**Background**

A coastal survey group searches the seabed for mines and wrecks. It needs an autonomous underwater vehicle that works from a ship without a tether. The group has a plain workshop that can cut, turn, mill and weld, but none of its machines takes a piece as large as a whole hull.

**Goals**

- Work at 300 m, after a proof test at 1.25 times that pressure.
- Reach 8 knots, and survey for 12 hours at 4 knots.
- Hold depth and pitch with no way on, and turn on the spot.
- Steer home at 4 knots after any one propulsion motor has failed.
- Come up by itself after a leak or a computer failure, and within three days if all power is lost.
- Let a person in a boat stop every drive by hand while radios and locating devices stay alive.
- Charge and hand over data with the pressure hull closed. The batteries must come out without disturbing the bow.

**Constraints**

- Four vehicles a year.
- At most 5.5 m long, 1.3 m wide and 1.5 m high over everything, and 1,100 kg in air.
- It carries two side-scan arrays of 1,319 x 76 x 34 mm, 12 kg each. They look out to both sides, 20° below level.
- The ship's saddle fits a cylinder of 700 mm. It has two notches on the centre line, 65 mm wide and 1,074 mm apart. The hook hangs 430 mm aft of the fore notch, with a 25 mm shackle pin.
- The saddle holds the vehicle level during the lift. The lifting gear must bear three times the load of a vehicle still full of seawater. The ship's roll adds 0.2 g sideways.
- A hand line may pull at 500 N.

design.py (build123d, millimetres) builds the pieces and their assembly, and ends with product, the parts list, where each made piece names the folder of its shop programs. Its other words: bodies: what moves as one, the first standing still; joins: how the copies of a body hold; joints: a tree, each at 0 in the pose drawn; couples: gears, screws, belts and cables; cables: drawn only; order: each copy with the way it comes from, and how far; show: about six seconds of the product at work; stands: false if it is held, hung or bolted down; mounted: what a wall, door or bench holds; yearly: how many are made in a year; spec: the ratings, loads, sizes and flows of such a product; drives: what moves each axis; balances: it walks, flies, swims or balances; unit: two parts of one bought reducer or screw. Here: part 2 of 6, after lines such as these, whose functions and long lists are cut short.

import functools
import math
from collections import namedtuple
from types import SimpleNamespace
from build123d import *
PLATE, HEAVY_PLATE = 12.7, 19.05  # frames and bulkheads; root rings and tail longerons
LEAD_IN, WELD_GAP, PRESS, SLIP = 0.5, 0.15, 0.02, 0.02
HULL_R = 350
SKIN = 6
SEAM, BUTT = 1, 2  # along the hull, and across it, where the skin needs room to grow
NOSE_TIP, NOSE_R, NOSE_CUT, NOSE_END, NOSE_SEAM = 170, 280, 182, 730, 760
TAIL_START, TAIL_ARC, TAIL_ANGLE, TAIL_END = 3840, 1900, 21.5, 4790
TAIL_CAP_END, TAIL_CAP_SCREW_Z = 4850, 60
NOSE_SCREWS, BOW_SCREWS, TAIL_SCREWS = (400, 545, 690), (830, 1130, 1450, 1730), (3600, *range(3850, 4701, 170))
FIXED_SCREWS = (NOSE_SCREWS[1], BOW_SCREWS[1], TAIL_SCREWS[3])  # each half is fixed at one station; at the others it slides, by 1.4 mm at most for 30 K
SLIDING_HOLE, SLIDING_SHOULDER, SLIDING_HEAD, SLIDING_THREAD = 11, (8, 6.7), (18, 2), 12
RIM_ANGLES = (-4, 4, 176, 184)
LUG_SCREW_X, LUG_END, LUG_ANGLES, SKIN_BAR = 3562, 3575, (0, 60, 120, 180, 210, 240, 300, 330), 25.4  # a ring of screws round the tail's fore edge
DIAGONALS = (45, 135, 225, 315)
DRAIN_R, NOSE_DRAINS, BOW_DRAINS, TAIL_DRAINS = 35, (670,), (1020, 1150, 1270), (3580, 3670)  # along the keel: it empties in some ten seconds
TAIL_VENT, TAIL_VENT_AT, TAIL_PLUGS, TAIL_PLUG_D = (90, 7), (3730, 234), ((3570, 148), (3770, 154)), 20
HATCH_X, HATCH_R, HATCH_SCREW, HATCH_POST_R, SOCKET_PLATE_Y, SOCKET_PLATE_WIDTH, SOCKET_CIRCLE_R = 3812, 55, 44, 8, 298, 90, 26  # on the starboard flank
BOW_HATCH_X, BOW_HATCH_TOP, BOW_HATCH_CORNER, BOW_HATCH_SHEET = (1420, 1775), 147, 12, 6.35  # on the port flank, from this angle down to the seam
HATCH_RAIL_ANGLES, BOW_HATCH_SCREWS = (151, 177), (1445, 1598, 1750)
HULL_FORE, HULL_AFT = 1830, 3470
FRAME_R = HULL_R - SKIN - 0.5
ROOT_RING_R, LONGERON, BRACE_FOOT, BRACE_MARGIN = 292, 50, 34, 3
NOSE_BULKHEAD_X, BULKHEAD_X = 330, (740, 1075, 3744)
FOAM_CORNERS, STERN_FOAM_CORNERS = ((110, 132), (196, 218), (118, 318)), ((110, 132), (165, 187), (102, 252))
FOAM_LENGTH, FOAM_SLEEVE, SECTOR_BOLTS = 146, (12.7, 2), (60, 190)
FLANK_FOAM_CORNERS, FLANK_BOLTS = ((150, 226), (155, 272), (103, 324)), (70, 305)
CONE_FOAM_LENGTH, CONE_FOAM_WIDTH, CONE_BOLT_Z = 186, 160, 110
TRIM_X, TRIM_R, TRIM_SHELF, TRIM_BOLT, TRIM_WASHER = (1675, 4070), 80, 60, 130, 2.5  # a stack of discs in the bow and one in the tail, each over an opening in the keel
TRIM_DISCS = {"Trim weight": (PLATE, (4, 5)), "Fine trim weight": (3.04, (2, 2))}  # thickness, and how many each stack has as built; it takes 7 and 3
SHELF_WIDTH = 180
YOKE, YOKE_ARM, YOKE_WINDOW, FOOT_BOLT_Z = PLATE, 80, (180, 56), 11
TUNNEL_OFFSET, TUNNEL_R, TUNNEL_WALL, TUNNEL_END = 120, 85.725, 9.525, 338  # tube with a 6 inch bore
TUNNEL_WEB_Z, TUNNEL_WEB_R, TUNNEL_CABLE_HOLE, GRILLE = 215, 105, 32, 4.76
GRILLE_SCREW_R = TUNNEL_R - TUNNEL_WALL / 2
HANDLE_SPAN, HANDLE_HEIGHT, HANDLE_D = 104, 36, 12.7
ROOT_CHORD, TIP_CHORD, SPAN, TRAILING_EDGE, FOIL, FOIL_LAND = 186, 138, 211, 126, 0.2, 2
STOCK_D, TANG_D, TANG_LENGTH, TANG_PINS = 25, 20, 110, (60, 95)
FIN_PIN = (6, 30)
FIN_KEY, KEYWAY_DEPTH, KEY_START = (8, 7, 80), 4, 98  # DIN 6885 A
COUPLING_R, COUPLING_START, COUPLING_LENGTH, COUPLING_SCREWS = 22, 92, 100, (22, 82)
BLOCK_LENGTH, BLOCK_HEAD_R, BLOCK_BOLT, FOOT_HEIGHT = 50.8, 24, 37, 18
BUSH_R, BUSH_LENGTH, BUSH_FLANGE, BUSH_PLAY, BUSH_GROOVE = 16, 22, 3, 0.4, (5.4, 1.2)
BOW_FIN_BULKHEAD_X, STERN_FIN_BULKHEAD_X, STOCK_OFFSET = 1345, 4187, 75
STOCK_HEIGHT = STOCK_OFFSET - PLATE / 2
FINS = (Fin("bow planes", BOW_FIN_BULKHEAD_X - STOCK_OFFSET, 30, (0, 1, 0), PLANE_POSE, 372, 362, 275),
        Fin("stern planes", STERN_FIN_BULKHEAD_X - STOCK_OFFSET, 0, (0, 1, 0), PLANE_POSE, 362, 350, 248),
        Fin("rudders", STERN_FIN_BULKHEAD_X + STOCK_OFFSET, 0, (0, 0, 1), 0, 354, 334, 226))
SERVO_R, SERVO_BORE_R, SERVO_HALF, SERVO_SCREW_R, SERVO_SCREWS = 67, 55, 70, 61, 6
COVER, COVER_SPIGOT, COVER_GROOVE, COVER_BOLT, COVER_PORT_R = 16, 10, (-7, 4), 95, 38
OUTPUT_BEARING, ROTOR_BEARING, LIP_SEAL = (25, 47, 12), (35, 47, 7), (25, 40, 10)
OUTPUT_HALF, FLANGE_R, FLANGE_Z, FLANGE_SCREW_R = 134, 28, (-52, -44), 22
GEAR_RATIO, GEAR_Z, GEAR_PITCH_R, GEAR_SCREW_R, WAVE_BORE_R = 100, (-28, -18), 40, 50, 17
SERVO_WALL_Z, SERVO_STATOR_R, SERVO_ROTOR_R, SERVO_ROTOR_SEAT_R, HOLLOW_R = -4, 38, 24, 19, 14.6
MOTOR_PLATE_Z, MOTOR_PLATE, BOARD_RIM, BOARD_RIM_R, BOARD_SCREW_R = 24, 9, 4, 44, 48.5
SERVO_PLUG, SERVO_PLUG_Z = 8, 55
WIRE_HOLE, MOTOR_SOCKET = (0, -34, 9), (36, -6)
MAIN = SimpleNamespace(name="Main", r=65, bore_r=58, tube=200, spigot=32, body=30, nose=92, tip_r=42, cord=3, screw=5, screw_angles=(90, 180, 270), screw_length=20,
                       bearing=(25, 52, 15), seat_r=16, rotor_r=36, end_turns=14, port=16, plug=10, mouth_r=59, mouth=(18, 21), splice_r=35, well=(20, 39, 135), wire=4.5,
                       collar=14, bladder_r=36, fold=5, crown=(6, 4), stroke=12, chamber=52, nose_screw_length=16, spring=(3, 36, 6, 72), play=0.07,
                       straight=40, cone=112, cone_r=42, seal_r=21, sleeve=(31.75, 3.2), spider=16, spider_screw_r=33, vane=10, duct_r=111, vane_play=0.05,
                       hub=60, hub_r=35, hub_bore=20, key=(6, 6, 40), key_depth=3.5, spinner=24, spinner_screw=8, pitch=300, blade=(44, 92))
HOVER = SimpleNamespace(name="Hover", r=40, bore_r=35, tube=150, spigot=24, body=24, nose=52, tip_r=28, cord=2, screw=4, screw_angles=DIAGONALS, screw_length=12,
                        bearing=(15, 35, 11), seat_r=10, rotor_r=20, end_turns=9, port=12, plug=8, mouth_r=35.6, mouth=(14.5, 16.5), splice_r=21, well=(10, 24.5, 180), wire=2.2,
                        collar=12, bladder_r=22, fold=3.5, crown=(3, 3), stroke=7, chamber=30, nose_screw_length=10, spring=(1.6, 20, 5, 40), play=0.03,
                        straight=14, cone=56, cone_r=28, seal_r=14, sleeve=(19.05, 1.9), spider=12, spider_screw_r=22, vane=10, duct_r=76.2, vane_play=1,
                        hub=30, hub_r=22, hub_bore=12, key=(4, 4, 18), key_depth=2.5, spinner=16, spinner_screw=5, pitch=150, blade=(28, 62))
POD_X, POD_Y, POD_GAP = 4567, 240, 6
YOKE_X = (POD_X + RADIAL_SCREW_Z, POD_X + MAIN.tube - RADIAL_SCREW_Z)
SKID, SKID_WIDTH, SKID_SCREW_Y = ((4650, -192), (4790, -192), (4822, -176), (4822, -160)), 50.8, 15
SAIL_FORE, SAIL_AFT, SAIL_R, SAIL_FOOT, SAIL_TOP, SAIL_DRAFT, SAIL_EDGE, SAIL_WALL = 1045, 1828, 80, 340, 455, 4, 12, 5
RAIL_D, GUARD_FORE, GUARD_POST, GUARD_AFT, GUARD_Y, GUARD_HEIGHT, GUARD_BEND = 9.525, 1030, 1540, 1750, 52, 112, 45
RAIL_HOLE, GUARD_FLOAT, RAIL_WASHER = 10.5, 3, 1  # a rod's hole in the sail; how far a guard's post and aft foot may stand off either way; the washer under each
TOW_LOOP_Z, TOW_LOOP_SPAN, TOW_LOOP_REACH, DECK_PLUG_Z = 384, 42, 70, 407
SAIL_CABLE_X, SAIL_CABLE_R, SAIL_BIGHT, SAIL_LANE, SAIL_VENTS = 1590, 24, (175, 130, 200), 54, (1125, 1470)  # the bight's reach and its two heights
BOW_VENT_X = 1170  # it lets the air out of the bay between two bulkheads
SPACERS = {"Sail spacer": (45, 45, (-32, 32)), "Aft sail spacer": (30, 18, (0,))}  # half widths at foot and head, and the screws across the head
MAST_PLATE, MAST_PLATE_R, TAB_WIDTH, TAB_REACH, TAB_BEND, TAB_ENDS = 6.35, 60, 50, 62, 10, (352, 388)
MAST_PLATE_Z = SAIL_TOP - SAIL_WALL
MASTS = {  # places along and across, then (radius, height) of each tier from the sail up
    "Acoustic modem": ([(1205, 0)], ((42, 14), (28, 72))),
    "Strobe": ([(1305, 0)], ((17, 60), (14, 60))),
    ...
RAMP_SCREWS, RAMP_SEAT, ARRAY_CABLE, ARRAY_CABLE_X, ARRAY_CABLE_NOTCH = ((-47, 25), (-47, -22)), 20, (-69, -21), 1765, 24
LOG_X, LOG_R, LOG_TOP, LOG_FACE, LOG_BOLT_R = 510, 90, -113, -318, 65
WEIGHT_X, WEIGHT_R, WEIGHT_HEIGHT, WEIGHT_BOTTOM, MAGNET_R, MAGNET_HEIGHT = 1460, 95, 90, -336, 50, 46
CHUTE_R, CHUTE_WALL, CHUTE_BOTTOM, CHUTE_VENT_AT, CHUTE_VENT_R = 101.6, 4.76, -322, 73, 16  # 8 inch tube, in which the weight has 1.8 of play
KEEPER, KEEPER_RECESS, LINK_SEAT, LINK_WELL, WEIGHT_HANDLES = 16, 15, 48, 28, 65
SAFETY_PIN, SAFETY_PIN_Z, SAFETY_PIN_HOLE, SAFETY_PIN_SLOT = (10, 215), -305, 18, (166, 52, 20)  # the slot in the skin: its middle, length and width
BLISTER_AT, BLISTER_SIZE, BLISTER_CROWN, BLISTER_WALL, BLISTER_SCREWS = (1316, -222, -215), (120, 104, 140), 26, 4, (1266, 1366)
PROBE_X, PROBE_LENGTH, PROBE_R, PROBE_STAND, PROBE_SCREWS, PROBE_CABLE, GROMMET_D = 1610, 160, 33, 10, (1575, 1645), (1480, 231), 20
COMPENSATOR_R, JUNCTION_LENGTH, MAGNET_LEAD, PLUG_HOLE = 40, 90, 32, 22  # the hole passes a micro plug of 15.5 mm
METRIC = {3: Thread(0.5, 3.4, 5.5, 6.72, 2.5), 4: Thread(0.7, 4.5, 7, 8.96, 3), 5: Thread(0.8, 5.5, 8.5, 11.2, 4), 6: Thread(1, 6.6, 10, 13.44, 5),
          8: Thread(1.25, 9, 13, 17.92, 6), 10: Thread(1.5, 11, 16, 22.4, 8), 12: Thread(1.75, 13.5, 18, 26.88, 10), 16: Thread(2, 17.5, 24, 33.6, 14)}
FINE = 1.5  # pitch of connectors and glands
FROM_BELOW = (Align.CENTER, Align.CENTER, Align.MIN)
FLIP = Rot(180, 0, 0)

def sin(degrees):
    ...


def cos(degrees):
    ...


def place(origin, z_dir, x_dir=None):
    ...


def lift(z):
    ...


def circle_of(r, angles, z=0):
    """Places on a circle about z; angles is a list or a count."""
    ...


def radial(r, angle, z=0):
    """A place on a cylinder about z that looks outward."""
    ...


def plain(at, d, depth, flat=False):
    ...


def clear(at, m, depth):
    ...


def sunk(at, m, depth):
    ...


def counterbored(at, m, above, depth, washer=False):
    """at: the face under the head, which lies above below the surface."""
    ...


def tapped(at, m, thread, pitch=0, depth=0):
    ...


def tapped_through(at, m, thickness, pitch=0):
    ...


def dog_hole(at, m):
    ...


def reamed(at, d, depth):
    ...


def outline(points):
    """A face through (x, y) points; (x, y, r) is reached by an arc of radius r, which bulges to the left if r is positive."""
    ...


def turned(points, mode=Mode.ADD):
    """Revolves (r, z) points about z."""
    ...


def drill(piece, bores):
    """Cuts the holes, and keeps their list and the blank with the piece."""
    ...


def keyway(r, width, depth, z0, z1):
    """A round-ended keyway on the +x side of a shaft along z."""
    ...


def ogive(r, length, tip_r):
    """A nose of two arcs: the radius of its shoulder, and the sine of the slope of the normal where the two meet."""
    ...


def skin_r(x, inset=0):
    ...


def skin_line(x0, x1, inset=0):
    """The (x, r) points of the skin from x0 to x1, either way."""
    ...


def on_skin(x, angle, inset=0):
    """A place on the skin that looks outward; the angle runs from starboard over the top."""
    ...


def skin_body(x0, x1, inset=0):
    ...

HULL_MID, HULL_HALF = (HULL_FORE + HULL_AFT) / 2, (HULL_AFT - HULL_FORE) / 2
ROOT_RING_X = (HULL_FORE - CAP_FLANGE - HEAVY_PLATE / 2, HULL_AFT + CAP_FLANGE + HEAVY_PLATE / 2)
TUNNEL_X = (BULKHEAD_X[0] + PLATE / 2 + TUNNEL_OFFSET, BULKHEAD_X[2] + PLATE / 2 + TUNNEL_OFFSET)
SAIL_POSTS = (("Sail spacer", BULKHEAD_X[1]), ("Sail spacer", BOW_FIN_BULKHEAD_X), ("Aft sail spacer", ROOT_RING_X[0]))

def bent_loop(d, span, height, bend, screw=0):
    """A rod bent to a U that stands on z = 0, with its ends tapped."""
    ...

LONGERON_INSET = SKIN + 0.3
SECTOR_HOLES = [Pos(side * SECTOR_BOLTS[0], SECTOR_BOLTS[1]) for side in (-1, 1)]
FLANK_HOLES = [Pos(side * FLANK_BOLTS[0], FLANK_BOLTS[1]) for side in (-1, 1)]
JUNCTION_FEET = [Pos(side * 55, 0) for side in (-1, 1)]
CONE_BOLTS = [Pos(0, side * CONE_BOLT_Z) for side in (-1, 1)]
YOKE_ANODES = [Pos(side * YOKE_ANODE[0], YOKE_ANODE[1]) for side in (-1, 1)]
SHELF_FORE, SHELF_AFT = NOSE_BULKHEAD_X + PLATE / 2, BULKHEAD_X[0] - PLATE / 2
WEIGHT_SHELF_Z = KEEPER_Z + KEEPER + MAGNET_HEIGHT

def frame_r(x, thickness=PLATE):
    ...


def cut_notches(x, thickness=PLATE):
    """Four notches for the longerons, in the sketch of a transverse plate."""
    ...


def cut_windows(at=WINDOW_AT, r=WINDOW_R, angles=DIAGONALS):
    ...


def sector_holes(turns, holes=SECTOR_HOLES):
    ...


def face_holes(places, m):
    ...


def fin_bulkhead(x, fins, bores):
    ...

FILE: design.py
def make_bow_fin_bulkhead():
    return fin_bulkhead(BOW_FIN_BULKHEAD_X, FINS[:1], face_holes(JUNCTION_FEET, 6))


def make_stern_fin_bulkhead():
    return fin_bulkhead(STERN_FIN_BULKHEAD_X, FINS[1:], face_holes(sector_holes((90, 270)), 8))


def longeron(x0, x1, thickness, screws, depth=LONGERON):
    """A plate on edge under the skin, with y outward from the hull's axis."""
    with BuildPart() as plate:
        extrude(outline([*skin_line(x0, x1, LONGERON_INSET), *skin_line(x1, x0, LONGERON_INSET + depth)]), amount=thickness / 2, both=True)
        drill(plate, [tapped(on_skin(x, 0, LONGERON_INSET), 6, 17) for x in screws])
    return plate.part


def make_bow_longeron():
    return longeron(NOSE_BULKHEAD_X - PLATE / 2, ROOT_RING_X[0] - HEAVY_PLATE / 2, PLATE, NOSE_SCREWS + BOW_SCREWS + BLISTER_SCREWS + PROBE_SCREWS + BLISTER_AT[:1])


def make_tail_longeron():
    return longeron(ROOT_RING_X[1] + HEAVY_PLATE / 2, YOKE_X[1] + YOKE / 2, HEAVY_PLATE, TAIL_SCREWS)


def make_hatch_rail():
    """It lies under an edge of the bow's hatch, and takes its screws"""
    return longeron(BOW_FIN_BULKHEAD_X + PLATE / 2, ROOT_RING_X[0] - HEAVY_PLATE / 2, PLATE, BOW_HATCH_SCREWS, SKIN_BAR)


def make_skin_lug():
    """It stands on the tail's root ring, and takes a screw of the skin"""
    return longeron(ROOT_RING_X[1] + HEAVY_PLATE / 2, LUG_END, PLATE, [LUG_SCREW_X], SKIN_BAR)


BRACES = {  # the faces between which each runs, down from an upper longeron to a lower one, and the longerons' thickness
    "Root brace": (ROOT_RING_X[0] - HEAVY_PLATE / 2, BOW_FIN_BULKHEAD_X + PLATE / 2, PLATE),
    "Plane brace": (BOW_FIN_BULKHEAD_X - PLATE / 2, BULKHEAD_X[1] + PLATE / 2, PLATE),
    "Tunnel brace": (BULKHEAD_X[1] - PLATE / 2, BULKHEAD_X[0] + PLATE / 2, PLATE),
    "Tail brace": (BULKHEAD_X[2] + PLATE / 2, STERN_FIN_BULKHEAD_X - PLATE / 2, HEAVY_PLATE),
}


def brace_corners(name):
    """Where a starboard brace meets the inner edges of its two longerons."""
    upper, lower, thickness = BRACES[name]
    way, points = math.copysign(1, lower - upper), []
    for face, inward, up in ((upper, way, 1), (lower, -way, -1)):
        for x in (face + inward * BRACE_MARGIN, face + inward * (BRACE_MARGIN + BRACE_FOOT)):
            r = skin_r(x, LONGERON_INSET + LONGERON)
            points.append(Vector(x, (r + thickness / 2) * cos(DIAGONALS[0]), up * ((r - thickness / 2) * sin(DIAGONALS[0]) - WELD_GAP)))
    return points


def brace_plane(name, side):
    first, _, last, _ = (Vector(p.X, side * p.Y, 0) for p in brace_corners(name))
    return Plane(first, x_dir=last - first, z_dir=(last - first).cross(Vector(0, 0, 1)))


def brace(name):
    """A tie that carries the flooded bow or tail on the hook; its ends fill the vees under the longerons' edges."""
    with BuildPart() as tie:
        extrude(outline([tuple(brace_plane(name, 1).to_local_coords(p))[:2] for p in brace_corners(name)]), amount=PLATE / 2, both=True)
    return tie.part


def make_root_brace():
    return brace("Root brace")


def make_plane_brace():
    return brace("Plane brace")


def make_tunnel_brace():
    return brace("Tunnel brace")


def make_tail_brace():
    return brace("Tail brace")


FOOT_BOLTS = [place((side * YOKE_WINDOW[0] / 2, z, YOKE / 2), (-side, 0, 0), (0, 0, 1)) for side in (-1, 1) for z in (-FOOT_BOLT_Z, FOOT_BOLT_Z)]


def yoke(x, bores):
    """A tail frame whose arms end in saddles for the two main thrusters."""
    with BuildPart() as plate:
        with BuildSketch() as shape:
            Circle(frame_r(x, YOKE))
            Rectangle(2 * (POD_Y - 40), YOKE_ARM)
            if frame_r(x, YOKE) < POD_Y - MAIN.r:
                fillet([v for v in shape.vertices() if abs(abs(v.Y) - YOKE_ARM / 2) < 0.01 and abs(v.X) < POD_Y - MAIN.r], 10)
            with GridLocations(2 * POD_Y, 0, 2, 1):
                Circle(MAIN.r, mode=Mode.SUBTRACT)
            RectangleRounded(*YOKE_WINDOW, 9, mode=Mode.SUBTRACT)
            cut_notches(x, YOKE)
        extrude(amount=YOKE)
        drill(plate, [*(clear(p * lift(YOKE_WINDOW[0] / 2 - POD_Y + MAIN.r - 2) * FLIP, 8, POD_Y - MAIN.r - YOKE_WINDOW[0] / 2 + 2) for p in FOOT_BOLTS), *bores])
    return plate.part


def make_fore_yoke():
    return yoke(YOKE_X[0], [*face_holes(CONE_BOLTS, 8), *face_holes(YOKE_ANODES, 12)])


def make_aft_yoke():
    under = [place((side * SKID_SCREW_Y, -frame_r(YOKE_X[1], YOKE), YOKE / 2), (0, -1, 0)) for side in (-1, 1)]
    return yoke(YOKE_X[1], [*(tapped_through(Pos(0, side * TAIL_CAP_SCREW_Z, YOKE), 8, YOKE) for side in (-1, 1)), *(tapped(p, 6, 22) for p in under)])


def make_log_shelf():
    """It carries the velocity log, which hangs under its origin."""
    with BuildPart() as shelf:
        with BuildSketch():
            with Locations((SHELF_FORE - LOG_X, 0)):
                Rectangle(SHELF_AFT - SHELF_FORE, SHELF_WIDTH, align=(Align.MIN, Align.CENTER))
            Circle(22, mode=Mode.SUBTRACT)
            with Locations((150, 0)):
                Circle(50, mode=Mode.SUBTRACT)
        extrude(amount=PLATE)
        drill(shelf, [clear(p, 8, PLATE) for p in circle_of(LOG_BOLT_R, DIAGONALS, PLATE)])
    return shelf.part


def make_weight_shelf():
    """It carries the magnet and the weight's guide; its vents let water in over the falling weight."""
    with BuildPart() as shelf:
        with BuildSketch():
            Circle(CHUTE_R + 6)
            Rectangle(WEIGHT_X - BOW_FIN_BULKHEAD_X - PLATE / 2, SHELF_WIDTH, align=(Align.MAX, Align.CENTER))
            cut_windows(CHUTE_VENT_AT, CHUTE_VENT_R)
        extrude(amount=PLATE)
        drill(shelf, [clear(lift(PLATE), 10, PLATE), plain(Pos(MAGNET_LEAD, 0, PLATE), PLUG_HOLE, PLATE + 1)])
    return shelf.part


def make_weight_guide():
    """It keeps the drop weight over its hole in the skin. The safety pin crosses it at z = 0."""
    with BuildPart() as guide:
        with BuildSketch(Plane.XY.offset(CHUTE_BOTTOM - SAFETY_PIN_Z)):
            Circle(CHUTE_R)
            Circle(CHUTE_R - CHUTE_WALL, mode=Mode.SUBTRACT)
        extrude(amount=WEIGHT_SHELF_Z - CHUTE_BOTTOM)
        drill(guide, [plain(radial(CHUTE_R, a), SAFETY_PIN[0] + 0.2, CHUTE_WALL + 1) for a in (90, 270)])
    return guide.part


def lower_edge(x):
    """The (y, z) of the inboard edge of the lower starboard longeron."""
    r, half = skin_r(x, LONGERON_INSET + LONGERON), (PLATE if x < HULL_MID else HEAVY_PLATE) / 2
    return (r - half) * cos(DIAGONALS[0]), -(r + half) * sin(DIAGONALS[0])


def trim_shelf(x):
    """A beam between the lower longerons, from which a stack of trim weights hangs; its underside is z = 0."""
    half = [(end, lower_edge(x + end)[0] - WELD_GAP) for end in (-TRIM_SHELF / 2, TRIM_SHELF / 2)]
    with BuildPart() as shelf:
        extrude(outline([*half, *((end, -y) for end, y in reversed(half))]), amount=PLATE, dir=(0, 0, 1))
        drill(shelf, [tapped_through(lift(PLATE), 12, PLATE)])
    return shelf.part


def make_bow_trim_shelf():
    return trim_shelf(TRIM_X[0])


def make_tail_trim_shelf():
    return trim_shelf(TRIM_X[1])


SOCKET_PLATE_AT = place((HATCH_X, SOCKET_PLATE_Y, 0), (0, 1, 0), (1, 0, 0))
SERVICE_SOCKETS = dict(zip(("Charging socket", "Data socket", "Power plug"), circle_of(SOCKET_CIRCLE_R, (270, 30, 150))))


def make_socket_plate():
    """It holds the charging and data sockets and the power plug under the hatch; its outer face is z = 0."""
    fore = BULKHEAD_X[2] + PLATE / 2 - HATCH_X
    with BuildPart() as plate:
        with BuildSketch():
            with Locations((fore, 0)):
                Rectangle(HATCH_R - fore, SOCKET_PLATE_WIDTH, align=(Align.MIN, Align.CENTER))
        extrude(amount=-PLATE)
        drill(plate, [*(tapped_through(p, 20, PLATE, FINE) for p in SERVICE_SOCKETS.values()), *(tapped_through(Pos(side * HATCH_SCREW, 0), 6, PLATE) for side in (-1, 1))])
    return plate.part


def make_tunnel_web():
    with BuildPart() as web:
        with BuildSketch():
            Circle(TUNNEL_WEB_R)
            Rectangle(TUNNEL_OFFSET, 2 * TUNNEL_WEB_R, align=(Align.MAX, Align.CENTER))
            Circle(TUNNEL_R + WELD_GAP, mode=Mode.SUBTRACT)
        extrude(amount=PLATE)
    return web.part


HOVER_Z = -170  # the front of a hover motor's tube; its propeller is on top
HOVER_SPIDER_Z = HOVER_Z + HOVER.tube + HOVER.cone + HOVER.spider / 2
TUNNEL_SCREWS = [radial(TUNNEL_R, a, HOVER_SPIDER_Z) for a in DIAGONALS]
GRILLE_SCREWS = circle_of(GRILLE_SCREW_R, 4)


def make_tunnel():
    """Its bore stays raw. The thruster is lowered onto two of four dog-point screws, which centre it; its plug then goes in through the side."""
    with BuildPart() as tunnel:
        Cylinder(TUNNEL_R, 2 * TUNNEL_END)
        Cylinder(TUNNEL_R - TUNNEL_WALL, 2 * TUNNEL_END, mode=Mode.SUBTRACT)
        drill(tunnel, [*(tapped_through(p, 6, TUNNEL_WALL) for p in TUNNEL_SCREWS), plain(radial(TUNNEL_R, 90, HOVER_Z - HOVER.body / 2), TUNNEL_CABLE_HOLE, TUNNEL_WALL + 3, flat=True),
                       *(tapped(end * lift(TUNNEL_END) * p, 3, 9) for end in (Pos(), FLIP) for p in GRILLE_SCREWS)])
    return tunnel.part


def make_grille():
    with BuildPart() as grille:
        with BuildSketch():
            Circle(TUNNEL_R)
            with BuildSketch(mode=Mode.SUBTRACT):
                Circle(TUNNEL_R - 9)
                Rectangle(2 * TUNNEL_R, 20, mode=Mode.SUBTRACT)
                with GridLocations(0, 27, 1, 5):
                    Rectangle(2 * TUNNEL_R, 4, mode=Mode.SUBTRACT)
        extrude(amount=GRILLE)
        drill(grille, [*(clear(p * lift(GRILLE), 3, GRILLE) for p in GRILLE_SCREWS), *(clear(Pos(side * HANDLE_SPAN / 2, 0, GRILLE), 5, GRILLE) for side in (-1, 1))])
    return grille.part


def make_stern_handle():
    return bent_loop(HANDLE_D, HANDLE_SPAN, HANDLE_HEIGHT, 20, screw=5)


def sector_foam(half, holes=SECTOR_HOLES):
    """Closed-cell buoyancy foam for 300 m, 250 kg/m3, shaped to the room between two longerons."""
    section = [*half, *((-y, z) for y, z in reversed(half))]
    with BuildPart() as block:
        extrude(outline(section), amount=FOAM_LENGTH)
        drill(block, [plain(p * lift(FOAM_LENGTH), FOAM_SLEEVE[0] + 0.3, FOAM_LENGTH + 1) for p in holes])
    block.part.section = section
    return block.part


def make_foam_block():
    return sector_foam(FOAM_CORNERS)


def make_stern_foam():
    return sector_foam(STERN_FOAM_CORNERS)


def make_flank_foam():
    return sector_foam(FLANK_FOAM_CORNERS, FLANK_HOLES)


def make_cone_foam():
    """A slab ahead of the fore yoke, on which it stands at z = 0."""
    foot, head = (math.floor(math.sqrt(skin_r(YOKE_X[0] - YOKE / 2 - z, SKIN + 3) ** 2 - (CONE_FOAM_WIDTH / 2) ** 2)) for z in (0, CONE_FOAM_LENGTH))
    section = [(-foot, 0), (foot, 0), (head, CONE_FOAM_LENGTH), (-head, CONE_FOAM_LENGTH)]
    with BuildPart() as slab:
        extrude(Plane.YZ * outline(section), amount=CONE_FOAM_WIDTH / 2, both=True)
        drill(slab, [plain(p * end, FOAM_SLEEVE[0] + 0.3, CONE_FOAM_LENGTH / 2 + 2) for p in CONE_BOLTS for end in (lift(CONE_FOAM_LENGTH), FLIP)])
    slab.part.section = section
    return slab.part


def tube(d, wall, length):
    with BuildPart() as piece:
        Cylinder(d / 2, length, align=FROM_BELOW)
        Hole(d / 2 - wall)
    return piece.part


def make_foam_sleeve():
    """It takes the bolt's preload off the foam."""
    return tube(*FOAM_SLEEVE, FOAM_LENGTH)


def make_cone_sleeve():
    return tube(*FOAM_SLEEVE, CONE_FOAM_LENGTH)


def trim_disc(name):
    with BuildPart() as disc:
        Cylinder(TRIM_R, TRIM_DISCS[name][0], align=FROM_BELOW)
        Hole(METRIC[12].clear / 2)
    return disc.part


def make_trim_weight():
    """1.7 kg in water."""
    return trim_disc("Trim weight")


def make_fine_trim_weight():
    """0.4 kg in water: one degree of pitch."""
    return trim_disc("Fine trim weight")


def make_drop_weight():
    """It hangs from its keeper by a link that corrodes. The safety pin passes free through it, and two threads in its underside take a handle."""
    hole, recess, floor = METRIC[10].clear / 2, MAGNET_R + 1.5, WEIGHT_HEIGHT - KEEPER_RECESS
    with BuildPart() as weight:
        turned([(LINK_WELL / 2, 0), (WEIGHT_R - 8, 0), (WEIGHT_R, 8), (WEIGHT_R, WEIGHT_HEIGHT - 3), (WEIGHT_R - 3, WEIGHT_HEIGHT), (recess, WEIGHT_HEIGHT), (recess, floor),
                (hole, floor), (hole, LINK_SEAT), (LINK_WELL / 2, LINK_SEAT)])
        drill(weight, [*(plain(radial(WEIGHT_R, a, SAFETY_PIN_Z - WEIGHT_BOTTOM), SAFETY_PIN_HOLE, WEIGHT_R - 7) for a in (90, 270)),
                       *(tapped(p * FLIP, 10, 20) for p in circle_of(WEIGHT_HANDLES, 2))])
    return weight.part


def make_keeper():
    """The magnet holds it; it stays behind when the link parts."""
    with BuildPart() as keeper:
        turned([(0, 0), (MAGNET_R - 1, 0), (MAGNET_R, 1), (MAGNET_R, KEEPER), (0, KEEPER)])
        drill(keeper, [tapped_through(FLIP, 10, KEEPER)])
    return keeper.part


# ---------------------------------------------------------------- Skin

SKIN_SCREWS = [on_skin(x, a) * lift(-0.3) for x in FIXED_SCREWS for a in DIAGONALS]
RIM_SCREWS = [(x, a + 90 * (x > HULL_MID)) for x in (*BULKHEAD_X, *ROOT_RING_X) for a in RIM_ANGLES]
SLIDING_SEATS = [*((x, a, LONGERON_INSET) for x in NOSE_SCREWS + BOW_SCREWS + TAIL_SCREWS if x not in FIXED_SCREWS for a in DIAGONALS), *((x, a, HULL_R - FRAME_R) for x, a in RIM_SCREWS),
                 *((LUG_SCREW_X, a, LONGERON_INSET) for a in LUG_ANGLES)]
MOUTH_CUT_R, LOG_CUT_R, WEIGHT_CUT_R, STOCK_CUT_R = TUNNEL_R + 1.5, LOG_R + 4, WEIGHT_R + 6, STOCK_D / 2 + 2
ARRAY_CABLE_ANGLE = 51
NOSE_SPAN, BOW_SPAN, TAIL_SPAN = (NOSE_CUT, NOSE_SEAM - BUTT / 2), (NOSE_SEAM + BUTT / 2, HULL_FORE - BUTT), (HULL_AFT + BUTT, TAIL_END)
UP, DOWN, PORT, STARBOARD, FORE, AFT = (0, 0, 1), (0, 0, -1), (0, -1, 0), (0, 1, 0), (-1, 0, 0), (1, 0, 0)


def on_half(p, span, side):
    return span[0] < p.position.X < span[1] and p.position.dot(Vector(side)) > 0


def fairing(span, side, openings, bores):
    """One half of the skin over a span of x. openings: (a face, the way in which it is cut outward)."""
    with BuildPart() as shell:
        rim = Plane((0, 0, 0), x_dir=AFT, z_dir=side)
        revolve(rim * outline([*skin_line(*span), *skin_line(*span[::-1], SKIN)]), Axis.X, 180)
        split(bisect_by=rim.offset(SEAM / 2))
        for face, way in openings:
            extrude(face, amount=HULL_R + 10, dir=way, mode=Mode.SUBTRACT)
        fixed, sliding = ([p for p in places if on_half(p, span, side)] for places in (SKIN_SCREWS, [on_skin(x, a) for x, a, _ in SLIDING_SEATS]))
        drill(shell, [*(sunk(p * Rot(0, 0, 70), 6, SKIN) for p in fixed), *(plain(p, SLIDING_HOLE, SKIN + 1) for p in sliding), *bores])  # each countersink's seam lies aslant of the skin's meridian
    shell.part.span, shell.part.side, shell.part.openings = span, side, openings
    return shell.part


def round_opening(x, r, way, z=0):
    return Face(Wire.make_circle(r, Plane((x, 0, z), x_dir=AFT, z_dir=way))), way


def drains(stations):
    return [round_opening(x, DRAIN_R, DOWN) for x in stations]


def slot_opening(x, y, length, width, way, rotation=0):
    with BuildSketch() as slot:
        with Locations((x, y)):
            SlotOverall(length, width, rotation=rotation)
    return slot.sketch.face(), way


def trim_opening(x):
    return round_opening(x, TRIM_R + 5, DOWN)


def make_upper_nose():
    return fairing(NOSE_SPAN, UP, [], [])


def make_lower_nose():
    return fairing(NOSE_SPAN, DOWN, [round_opening(LOG_X, LOG_CUT_R, DOWN), *drains(NOSE_DRAINS)], [])


def stock_opening(fin, way):
    return round_opening(fin.x, STOCK_CUT_R, way, fin.z)

def make_upper_bow():
    """Under the sail it is vented, and slotted for the spacers; it is cut away at the port seam for the hatch."""
    with BuildSketch(Plane.XZ) as hatch:
        with Locations((BOW_HATCH_X[0], HULL_R * sin(BOW_HATCH_TOP))):
            RectangleRounded(BOW_HATCH_X[1] - BOW_HATCH_X[0], HULL_R * sin(BOW_HATCH_TOP) + BOW_HATCH_CORNER, BOW_HATCH_CORNER - 3, align=(Align.MIN, Align.MAX))
    slots = [slot_opening(x, 0, 2 * SPACERS[name][0] + 20, PLATE + 9, UP, 90) for name, x in SAIL_POSTS]
    return fairing(BOW_SPAN, UP, [round_opening(TUNNEL_X[0], MOUTH_CUT_R, UP), *(round_opening(x, SAIL_CABLE_R, UP) for x in (BOW_VENT_X, SAIL_CABLE_X)), *slots,
                                  *(stock_opening(FINS[0], way) for way in (PORT, STARBOARD)), (hatch.sketch.face(), PORT)], [])


def make_lower_bow():
    """The arrays' cables lie in notches that are open aft, under the ramps, so that it comes off with the arrays in place."""
    reach = HULL_FORE - ARRAY_CABLE_X + ARRAY_CABLE_NOTCH / 2
    notches = [slot_opening(HULL_FORE, side * HULL_R * cos(ARRAY_CABLE_ANGLE), 2 * reach, ARRAY_CABLE_NOTCH, DOWN) for side in (-1, 1)]
    return fairing(BOW_SPAN, DOWN, [round_opening(TUNNEL_X[0], MOUTH_CUT_R, DOWN), round_opening(WEIGHT_X, WEIGHT_CUT_R, DOWN), *drains(BOW_DRAINS), trim_opening(TRIM_X[0]), *notches,
                                    slot_opening(WEIGHT_X, *SAFETY_PIN_SLOT, DOWN, 90)],
                   [*(plain(on_skin(x, 225), 9, SKIN + 1) for x in BLISTER_SCREWS + PROBE_SCREWS + BLISTER_AT[:1]), plain(on_skin(*PROBE_CABLE), GROMMET_D, SKIN + 2)])


BOW_HATCH_R = HULL_R - SKIN / 2  # of its middle surface
BOW_HATCH_LENGTH, BOW_HATCH_ARC = BOW_HATCH_X[1] - BOW_HATCH_X[0] - 2 * SEAM, 180 - BOW_HATCH_TOP - 0.3
BOW_HATCH_AT = Pos(sum(BOW_HATCH_X) / 2, 0, 0) * Rot(BOW_HATCH_TOP + 0.2 - 270, 0, 0)
BOW_HATCH_FIXED = [on_skin(BOW_HATCH_SCREWS[1], a, 0.2) for a in HATCH_RAIL_ANGLES]
BOW_HATCH_SLIDING = [on_skin(x, a, LONGERON_INSET) for x in BOW_HATCH_SCREWS[::2] for a in HATCH_RAIL_ANGLES]


def make_bow_hatch():
    """It opens on the vacuum port and the fore cap's connectors. It is curved about x, from straight below; like the skin it is fixed in the middle and slides at its ends."""
    with BuildPart() as hatch:
        with BuildSketch(Plane.XZ):
            with Locations((0, -BOW_HATCH_R)):
                Rectangle(BOW_HATCH_LENGTH, BOW_HATCH_SHEET)
        revolve(axis=Axis.X, revolution_arc=BOW_HATCH_ARC)
        fillet(hatch.edges().sort_by(SortBy.LENGTH)[:4], BOW_HATCH_CORNER)
        own = BOW_HATCH_AT.inverse()
        drill(hatch, [*(sunk(own * p, 6, BOW_HATCH_SHEET) for p in BOW_HATCH_FIXED), *(plain(own * p * lift(LONGERON_INSET), SLIDING_HOLE, BOW_HATCH_SHEET + 1) for p in BOW_HATCH_SLIDING)])
    return hatch.part


def tail_half(side):
    """Open at the flank for the thruster's pod, vented at the shoulder, and notched at the seam for the tunnel, the rudder stocks, the trim weights and the drains."""
    tip, r, tip_r, length = POD_X - MAIN.body - MAIN.nose - POD_GAP, MAIN.r + POD_GAP, MAIN.tip_r + POD_GAP, MAIN.nose + POD_GAP
    shoulder, lean = ogive(r, length, tip_r)
    x, z = tip + tip_r * (1 - lean), tip_r * math.sqrt(1 - lean**2)
    slot = outline([(TAIL_END + 20, -r), (tip + length, -r), (x, -z, shoulder), (x, z, tip_r), (tip + length, r, shoulder), (TAIL_END + 20, r)])
    notches = [round_opening(x, r, way) for way in (UP, DOWN) for x, r in ((TUNNEL_X[1], MOUTH_CUT_R), (FINS[2].x, STOCK_CUT_R))]
    skid_screw = place((YOKE_X[1], side[1] * SKID_SCREW_Y, -skin_r(YOKE_X[1]) - 2), DOWN)
    hatch = [round_opening(HATCH_X, HATCH_R + SEAM, side)] if side == STARBOARD else []
    vent = slot_opening(TAIL_VENT_AT[0], side[1] * TAIL_VENT_AT[1], *TAIL_VENT, UP)
    return fairing(TAIL_SPAN, side, [(Plane.XZ * slot, side), stock_opening(FINS[1], side), *hatch, *notches, vent, *drains(TAIL_DRAINS), trim_opening(TRIM_X[1])],
                   [plain(skid_screw, 10, 13), *(plain(on_skin(*p), TAIL_PLUG_D, SKIN + 2) for p in TAIL_PLUGS if side == PORT)])


def make_port_tail():
    return tail_half(PORT)


def make_starboard_tail():
    return tail_half(STARBOARD)


HATCH_HEIGHT = HULL_R - SOCKET_PLATE_Y
HATCH_SCREWS = [Pos(side * HATCH_SCREW, 0, HATCH_HEIGHT - 0.3) for side in (-1, 1)]


def make_hatch():
    """A disc of skin over the charging and data sockets and the power plug; its two posts stand on z = 0"""
    with BuildPart() as hatch:
        with BuildSketch(Plane.YZ):
            with Locations((0, -SOCKET_PLATE_Y)):
                Circle(HULL_R)
                Circle(HULL_R - SKIN, mode=Mode.SUBTRACT)
        extrude(amount=2 * HATCH_R, both=True)
        Cylinder(HATCH_R, 2 * HATCH_HEIGHT, align=FROM_BELOW, mode=Mode.INTERSECT)
        with GridLocations(2 * HATCH_SCREW, 0, 2, 1):
            Cylinder(HATCH_POST_R, HATCH_HEIGHT - SKIN / 2, align=FROM_BELOW)
        drill(hatch, [sunk(p, 6, HATCH_HEIGHT) for p in HATCH_SCREWS])
    return hatch.part


TAIL_CAP_X, TAIL_CAP_SEAT, TAIL_CAP_GROOVE = YOKE_X[1] + YOKE / 2, 44, (40, 2)


def make_tail_cap():
    """A bumper that closes the tail; it stands on the aft yoke at z = 0."""
    rim, top, r = TAIL_END + BUTT - TAIL_CAP_X, TAIL_CAP_END - TAIL_CAP_X, round(skin_r(TAIL_END + BUTT), 1)
    with BuildPart() as cap:
        turned([(0, 0), (r - 20, 0), (r - 20, rim), (r, rim), (r - 2, rim + 5), (30, top, -100), (0, top)])
        Box(2 * r, TAIL_CAP_GROOVE[0], TAIL_CAP_GROOVE[1], align=FROM_BELOW, mode=Mode.SUBTRACT)  # room for the heads of the thrusters' bolts
        drill(cap, [b for side in (-1, 1) for b in counterbored(Pos(0, side * TAIL_CAP_SCREW_Z, TAIL_CAP_SEAT), 8, top - TAIL_CAP_SEAT, TAIL_CAP_SEAT, washer=True)])
    return cap.part


SKID_SCREWS = [place((YOKE_X[1], side * SKID_SCREW_Y, -165), DOWN) for side in (-1, 1)]


def make_tail_skid():
    with BuildPart() as skid:
        extrude(Plane.XZ * outline([*SKID, *((x, -skin_r(x) - 0.1) for x in (TAIL_END - 15, SKID[0][0]))]), amount=SKID_WIDTH / 2, both=True)
        drill(skid, [b for p in SKID_SCREWS for b in counterbored(p, 6, p.position.Z - SKID[0][1], 40, washer=True)])
    return skid.part


BLISTER_SEAT, BLISTER_DRAIN_Y = 30, 156  # the screws' heads above the skin; the drain from the middle plane


def blister_body(inset):
    """A bowl with a low crown, lofted through level ellipses."""
    length, width, depth = (s - inset for s in BLISTER_SIZE)
    levels = [(-depth * sin(a), cos(a)) for a in (84, 72, 58, 42, 26, 12, 0)] + [((BLISTER_CROWN - inset) * f, size) for f, size in ((0.5, 0.95), (1, 0.8))]
    with BuildPart() as body:
        for z, size in levels:
            with BuildSketch(Plane(Vector(BLISTER_AT) + Vector(0, 0, z), x_dir=STARBOARD, z_dir=UP)):
                Ellipse(width * size, length * size)
        loft()
    return body.part


def make_blister():
    """The cover of the locator pinger, low on the port bow."""
    with BuildPart() as cover:
        add(blister_body(0))
        add(blister_body(BLISTER_WALL), mode=Mode.SUBTRACT)
        with BuildPart():
            with Locations(*(on_skin(x, 225, 5) for x in BLISTER_SCREWS)):
                Cylinder(11, 120, align=FROM_BELOW)
            add(blister_body(BLISTER_WALL / 2), mode=Mode.INTERSECT)
        add(skin_body(*BOW_SPAN, -0.1), mode=Mode.SUBTRACT)
        split(bisect_by=Plane.XZ.offset(BLISTER_DRAIN_Y))  # it drains at its lowest rim
        drill(cover, [b for x in BLISTER_SCREWS for b in counterbored(on_skin(x, 225, -BLISTER_SEAT), 6, 50, BLISTER_SEAT)])
    return cover.part


# ---------------------------------------------------------------- Sail

def sail_r(z, inset=0):
    return SAIL_R - (z - SAIL_FOOT) * sin(SAIL_DRAFT) / cos(SAIL_DRAFT) - inset / cos(SAIL_DRAFT)


def sail_body(inset, foot=SAIL_FOOT):
    with BuildPart() as body:
        with BuildSketch(Plane.XY.offset(foot)):
            with Locations(((SAIL_FORE + SAIL_AFT) / 2, 0)):
                SlotCenterToCenter(SAIL_AFT - SAIL_FORE, 2 * sail_r(foot, inset))
        extrude(amount=SAIL_TOP - inset - foot, taper=SAIL_DRAFT)
        fillet(body.faces().sort_by(Axis.Z)[-1].edges(), SAIL_EDGE - inset)
    return body.part


FORE_FEET, POST_FEET, AFT_FEET = ([Pos(x, side * GUARD_Y, MAST_PLATE_Z) for side in (-1, 1)] for x in (GUARD_FORE, GUARD_POST, GUARD_AFT))
SLOTTED_FEET = POST_FEET + AFT_FEET
TOW_LOOP_AT = place((SAIL_FORE - TAB_REACH, 0, TOW_LOOP_Z), FORE, UP)
TOW_LOOP_FEET = [TOW_LOOP_AT * Pos(side * TOW_LOOP_SPAN / 2, 0) for side in (-1, 1)]
DECK_PLUG_AT = place((SAIL_AFT + TAB_REACH, 0, DECK_PLUG_Z), AFT, STARBOARD)
SAIL_SEAT_R = HULL_R + 0.6
SAIL_SCREWS = [Pos(x, y, MAST_PLATE_Z) for name, x in SAIL_POSTS for y in SPACERS[name][2]]


def roof_holes(z, thickness):
    """For the masts' stems, and two vents that let the air out as it dives."""
    return [*(plain(Pos(*p, z), 16.5, thickness + 1) for places, _ in MASTS.values() for p in places), *(plain(Pos(x, 0, z), 10, thickness + 1) for x in SAIL_VENTS)]


def guard_slots(width):
    """The fore foot locates each guard rail; its post and aft foot stand in slots, which take up the scatter of bending and welding"""
    with BuildSketch() as slots:
        with Locations(*((p.position.X, p.position.Y) for p in SLOTTED_FEET)):
            SlotCenterToCenter(2 * GUARD_FLOAT, width)
    return slots.sketch


def make_sail():
    """The guard rails, the loop, the plug and the heads of the screws pass through it to the mast plate."""
    with BuildPart() as sail:
        add(sail_body(0))
        add(sail_body(SAIL_WALL, SAIL_FOOT - 1), mode=Mode.SUBTRACT)
        with Locations((SAIL_FORE, 0, 0)):
            Cylinder(SAIL_SEAT_R, 3 * (SAIL_AFT - SAIL_FORE), rotation=(0, 90, 0), mode=Mode.SUBTRACT)
        extrude(lift(MAST_PLATE_Z) * guard_slots(RAIL_HOLE), amount=SAIL_WALL, mode=Mode.SUBTRACT)
        ends = [(p * lift(sail_r(p.position.Z) - TAB_REACH), d) for places, d in ((TOW_LOOP_FEET, RAIL_HOLE), ([DECK_PLUG_AT], 25)) for p in places]
        drill(sail, [*roof_holes(SAIL_TOP, SAIL_WALL), *(plain(p * lift(SAIL_WALL), d, SAIL_WALL + 1) for places, d in ((FORE_FEET, RAIL_HOLE), (SAIL_SCREWS, 12)) for p in places),
                     *(plain(p, d, SAIL_WALL + 3) for p, d in ends)])
    return sail.part


TAB_START = TAB_REACH - TAB_BEND - MAST_PLATE  # where a tab's bend begins, beyond the centre of the sail's end


def mast_plate_outline(fore, aft):
    """The flat of the mast plate; its tabs run so far beyond the starts of their bends."""
    length = SAIL_AFT - SAIL_FORE
    with BuildSketch() as flat:
        with Locations((SAIL_FORE + length / 2, 0)):
            SlotCenterToCenter(length, 2 * MAST_PLATE_R)
            Rectangle(length + 2 * TAB_START - MAST_PLATE, 2 * MAST_PLATE_R, mode=Mode.INTERSECT)
        with Locations((SAIL_FORE - TAB_START - fore, 0)):
            Rectangle(length + 2 * TAB_START + fore + aft, TAB_WIDTH, align=(Align.MIN, Align.CENTER))
        add(guard_slots(METRIC[5].clear), mode=Mode.SUBTRACT)
    return flat.sketch


def make_mast_plate():
    """It lies under the sail's roof and carries all that stands on the sail; a tab is bent down at each end"""
    under, knee = MAST_PLATE_Z - MAST_PLATE, MAST_PLATE_Z - MAST_PLATE - TAB_BEND
    with BuildPart() as plate:
        extrude(lift(under) * mast_plate_outline(0, 0), amount=MAST_PLATE)
        for x, way, end in zip((SAIL_FORE, SAIL_AFT), (-1, 1), TAB_ENDS):
            start, inside, outside = (x + way * reach for reach in (TAB_START, TAB_REACH - MAST_PLATE, TAB_REACH))
            tab = outline([(start, MAST_PLATE_Z), (outside, knee, way * (TAB_BEND + MAST_PLATE)), (outside, end), (inside, end), (inside, knee), (start, under, -way * TAB_BEND)])
            extrude(Plane.XZ * tab, amount=TAB_WIDTH / 2, both=True)
        drill(plate, [*roof_holes(MAST_PLATE_Z, MAST_PLATE), *(clear(p, 5, MAST_PLATE) for p in FORE_FEET + TOW_LOOP_FEET), *(clear(p, 6, MAST_PLATE) for p in SAIL_SCREWS),
                      plain(DECK_PLUG_AT, 16.5, MAST_PLATE + 1)])
    return plate.part


def spacer(name):
    """A transverse plate that is welded on a frame's rim and stands through the skin; the mast plate is screwed on its head, metal on metal."""
    (foot, head, screws), top, r = SPACERS[name], MAST_PLATE_Z - MAST_PLATE, FRAME_R + WELD_GAP
    low = math.sqrt(r**2 - foot**2)
    with BuildPart() as plate:
        extrude(outline([(-foot, low), (foot, low, r), (head, top), (-head, top)]), amount=PLATE, dir=UP)
        drill(plate, [tapped(place((y, top, PLATE / 2), (0, 1, 0)), 6, 16) for y in screws])
    return plate.part


def make_sail_spacer():
    return spacer("Sail spacer")


def make_aft_sail_spacer():
    return spacer("Aft sail spacer")


def make_guard_rail():
    return bent_loop(RAIL_D, GUARD_AFT - GUARD_FORE, GUARD_HEIGHT + SAIL_WALL, GUARD_BEND, screw=5)


def make_guard_post():
    with BuildPart() as post:
        Cylinder(RAIL_D / 2, GUARD_HEIGHT + SAIL_WALL - RAIL_D / 2, align=FROM_BELOW)
        drill(post, [tapped(FLIP, 5, 12.5)])
    return post.part


def make_tow_loop():
    """For a hand line of 500 N; the vehicle is lifted by its bail."""
    return bent_loop(RAIL_D, TOW_LOOP_SPAN, TOW_LOOP_REACH, TOW_LOOP_SPAN / 2 - 1, screw=5)


# ---------------------------------------------------------------- Fins

def foil_point(share, chord):
    """A point of the NACA 00xx section at this share of the chord, with the stock at x = 0 and a land on the trailing edge."""
    half = 5 * FOIL * chord * (0.2969 * math.sqrt(share) - 0.126 * share - 0.3516 * share**2 + 0.2843 * share**3 - 0.1036 * share**4)
    return TRAILING_EDGE - chord * (1 - share), half + FOIL_LAND / 2 * share


def foil(chord):
    upper = [foil_point((1 - cos(180 * k / 20)) / 2, chord) for k in range(21)]
    points = [*reversed(upper), *((x, -y) for x, y in upper[1:])]
    with BuildSketch() as section:
        with BuildLine():
            Spline(points)
            Line(points[-1], points[0])
        make_face()
    return section.sketch.face()


def make_fin():
    """All six fins are this blade; its root is z = 0."""
    with BuildPart() as fin:
        loft([foil(ROOT_CHORD), lift(SPAN) * foil(TIP_CHORD)], ruled=True)
        drill(fin, [reamed(FLIP, TANG_D, TANG_LENGTH + 2), *(plain(place((0, 19, z), STARBOARD), FIN_PIN[0], 39) for z in TANG_PINS)])
    return fin.part


def blade_place(fin, side):
    """The middle of a pair of fins at rest, with z along one of its stocks and x aft."""
    return place((fin.x, 0, fin.z), Vector(fin.axis) * side, AFT)


def fin_root(fin, side, half=0):
    """The fixed stub between the skin and a fin; half: 1 or -1 for one side of it."""
    with BuildPart() as stub:
        extrude(lift(fin.stub) * foil(ROOT_CHORD), amount=100, dir=DOWN)
        add(blade_place(fin, side).inverse() * Rot(45, 0, 0) * skin_body(fin.x - ROOT_CHORD, fin.x + ROOT_CHORD, -0.1), mode=Mode.SUBTRACT)
        Cylinder(STOCK_CUT_R, fin.root, align=FROM_BELOW, mode=Mode.SUBTRACT)
        if half:
            split(bisect_by=Plane((0, 0.1 * half, 0), z_dir=(0, half, 0)))
    return stub.part


def make_port_bow_root():
    return fin_root(FINS[0], -1)


def make_starboard_bow_root():
    return fin_root(FINS[0], 1)


def make_stern_plane_root():
    return fin_root(FINS[1], 1)


def make_rudder_root():
    """It parts with the tail's halves, so that each comes off sideways past the stock."""
    return fin_root(FINS[2], 1, 1)


def make_mirrored_rudder_root():
    return fin_root(FINS[2], 1, -1)


STOCK_KEYWAY = KEY_START + FIN_KEY[2] + 0.2 - OUTPUT_HALF
COUPLING_KEYWAY = STOCK_D / 2 + 3.3
COUPLING_SCREW_PLACES = [radial(COUPLING_R, 180, z) for z in COUPLING_SCREWS]  # one's dog point enters the output shaft, the other's the stock


def fin_stock(fin):
    """25 h7, with an open keyway; it butts on the output shaft, which lines its hole up with the coupling's screw. The fin's root is z = 0."""
    r, tang, end = STOCK_D / 2 - 0.01, TANG_D / 2 - 0.02, OUTPUT_HALF - fin.root
    with BuildPart() as stock:
        turned([(0, end), (r - 1, end), (r, end + 1), (r, 0), (tang, 0), (tang, TANG_LENGTH - 1), (tang - 1, TANG_LENGTH), (0, TANG_LENGTH)])
        keyway(STOCK_D / 2, FIN_KEY[0], KEYWAY_DEPTH, end - FIN_KEY[0], end + STOCK_KEYWAY)
        drill(stock, [*(reamed(radial(TANG_D / 2, 0, z), FIN_PIN[0], TANG_D + 1) for z in TANG_PINS), dog_hole(radial(STOCK_D / 2, 180, COUPLING_START + COUPLING_SCREWS[1] - fin.root), 8)])
    return stock.part


def make_fin_stock():
    return fin_stock(FINS[0])


def make_stern_plane_stock():
    return fin_stock(FINS[1])


def make_rudder_stock():
    return fin_stock(FINS[2])


def make_coupling():
    r = STOCK_D / 2
    with BuildPart() as sleeve:
        turned([(r + 1, 0), (COUPLING_R - 1, 0), (COUPLING_R, 1), (COUPLING_R, COUPLING_LENGTH - 1), (COUPLING_R - 1, COUPLING_LENGTH), (r + 1, COUPLING_LENGTH), (r, COUPLING_LENGTH - 1), (r, 1)])
        Box(COUPLING_KEYWAY, FIN_KEY[0] + 0.04, COUPLING_LENGTH, align=(Align.MIN, Align.CENTER, Align.MIN), mode=Mode.SUBTRACT)
        drill(sleeve, [tapped_through(p, 8, COUPLING_R - r) for p in COUPLING_SCREW_PLACES])
    return sleeve.part


def foot_bolts(spread, z):
    """The heads of two bolts in a foot that stands on the plane y = -STOCK_HEIGHT."""
    return [place((side * spread, FOOT_HEIGHT - STOCK_HEIGHT, z), (0, 1, 0), UP) for side in (-1, 1)]


def pedestal(r, spread):
    """The outline of a round head on a foot."""
    with BuildSketch() as shape:
        Circle(r)
        Rectangle(2 * r, STOCK_HEIGHT, align=(Align.CENTER, Align.MAX))
        with Locations((0, -STOCK_HEIGHT)):
            Rectangle(2 * spread + 24, FOOT_HEIGHT, align=(Align.CENTER, Align.MIN))
        fillet([v for v in shape.vertices() if abs(v.Y + STOCK_HEIGHT - FOOT_HEIGHT) < 0.01 and abs(v.X) < spread], 6.5)
    return shape.sketch


BUSH_SCREWS = [radial(BLOCK_HEAD_R, 90, z) for z in (BUSH_LENGTH / 2, BLOCK_LENGTH - BUSH_LENGTH / 2)]


def make_pillow_block():
    with BuildPart() as block:
        extrude(pedestal(BLOCK_HEAD_R, BLOCK_BOLT), amount=BLOCK_LENGTH)
        turned([(0, 0), (BUSH_R, 0), (BUSH_R, BLOCK_LENGTH - LEAD_IN), (BUSH_R + LEAD_IN, BLOCK_LENGTH), (0, BLOCK_LENGTH)], Mode.SUBTRACT)
        drill(block, [*(clear(p, 8, FOOT_HEIGHT) for p in foot_bolts(BLOCK_BOLT, BLOCK_LENGTH / 2)), *(tapped_through(p, 5, BLOCK_HEAD_R - BUSH_R) for p in BUSH_SCREWS)])
    return block.part


def make_stock_bush():
    """Water-lubricated, with play to swell; a set screw in its groove keeps it in. Its flange stands on z = 0."""
    r, seat, (width, depth) = (STOCK_D + BUSH_PLAY) / 2, BUSH_R + 0.04, BUSH_GROOVE
    low, high, floor = -(BUSH_LENGTH + width) / 2, -(BUSH_LENGTH - width) / 2, BUSH_R - depth
    with BuildPart() as bush:
        turned([(r, -BUSH_LENGTH), (seat - 1, -BUSH_LENGTH), (seat, 1 - BUSH_LENGTH), (seat, low), (floor, low), (floor, high), (seat, high), (seat, 0),
                (BUSH_R + 3, 0), (BUSH_R + 3, BUSH_FLANGE), (r + 1, BUSH_FLANGE), (r, BUSH_FLANGE - 1)])
    return bush.part


# ---------------------------------------------------------------- Fin servo

COVER_SCREWS = circle_of(SERVO_SCREW_R, [360 * (k + 0.5) / SERVO_SCREWS for k in range(SERVO_SCREWS)])
GEAR_SCREWS = circle_of(GEAR_SCREW_R, [30 + 60 * k for k in range(6)])
FLANGE_SCREWS = circle_of(FLANGE_SCREW_R, 6)
BOARD_SCREWS = circle_of(BOARD_SCREW_R, (0, 120, 240))
COVER_PORT = Pos(0, COVER_PORT_R, COVER)
SERVO_BEARING_Z = (SERVO_WALL_Z - 2 - ROTOR_BEARING[2], MOTOR_PLATE_Z)
SERVO_BOARD_Z = MOTOR_PLATE_Z + MOTOR_PLATE + BOARD_RIM
SPIGOT_END = SERVO_HALF - COVER_SPIGOT
SERVO_PLUGS = [radial(SERVO_R - 1, 180, side * SERVO_PLUG_Z) for side in (-1, 1)]  # on top of a level servo; at the head and the foot of the upright one


def wire_slot():
    """From the stator's lead out through the rim, so that its plug needn't pass a hole."""
    with BuildSketch() as slot:
        with Locations((0, -SERVO_BORE_R)):
            SlotCenterPoint((0, 0), (0, SERVO_BORE_R + WIRE_HOLE[1]), WIRE_HOLE[2])
    return slot.sketch


def make_servo_housing():
    """It is filled under vacuum on the bench, by one plug, and bled by the other; its oil coupling seals itself until the hose is on."""
    seat, step = (ROTOR_BEARING[1] + SLIP) / 2, ROTOR_BEARING[1] / 2 - 3
    with BuildPart() as housing:
        turned([(SERVO_BORE_R + 1, -SERVO_HALF), (SERVO_R - 1, -SERVO_HALF), (SERVO_R, 1 - SERVO_HALF), (SERVO_R, SERVO_HALF - 1), (SERVO_R - 1, SERVO_HALF),
                (SERVO_BORE_R + 1, SERVO_HALF), (SERVO_BORE_R, SERVO_HALF - 2), (SERVO_BORE_R, MOTOR_PLATE_Z), (SERVO_STATOR_R + LEAD_IN, MOTOR_PLATE_Z),
                (SERVO_STATOR_R, MOTOR_PLATE_Z - LEAD_IN), (SERVO_STATOR_R, SERVO_WALL_Z), (seat + LEAD_IN, SERVO_WALL_Z), (seat, SERVO_WALL_Z - LEAD_IN), (seat, SERVO_BEARING_Z[0]),
                (step, SERVO_BEARING_Z[0]), (step, GEAR_Z[1]), (SERVO_BORE_R, GEAR_Z[1]), (SERVO_BORE_R, 2 - SERVO_HALF)])
        drill(housing, [*(tapped(end * lift(SERVO_HALF) * p, 5, 12) for end in (Pos(), FLIP) for p in COVER_SCREWS),
                        *(tapped(p * lift(GEAR_Z[1]) * FLIP, 4, 12) for p in GEAR_SCREWS), *(tapped(p * lift(MOTOR_PLATE_Z), 4, 13) for p in BOARD_SCREWS),
                        *(b for p in SERVO_PLUGS for b in (plain(p * lift(1), 2 * SERVO_PLUG - 2, 1, flat=True), tapped(p, SERVO_PLUG, 10, 1, SERVO_R - SERVO_BORE_R + 1)))])
    return housing.part
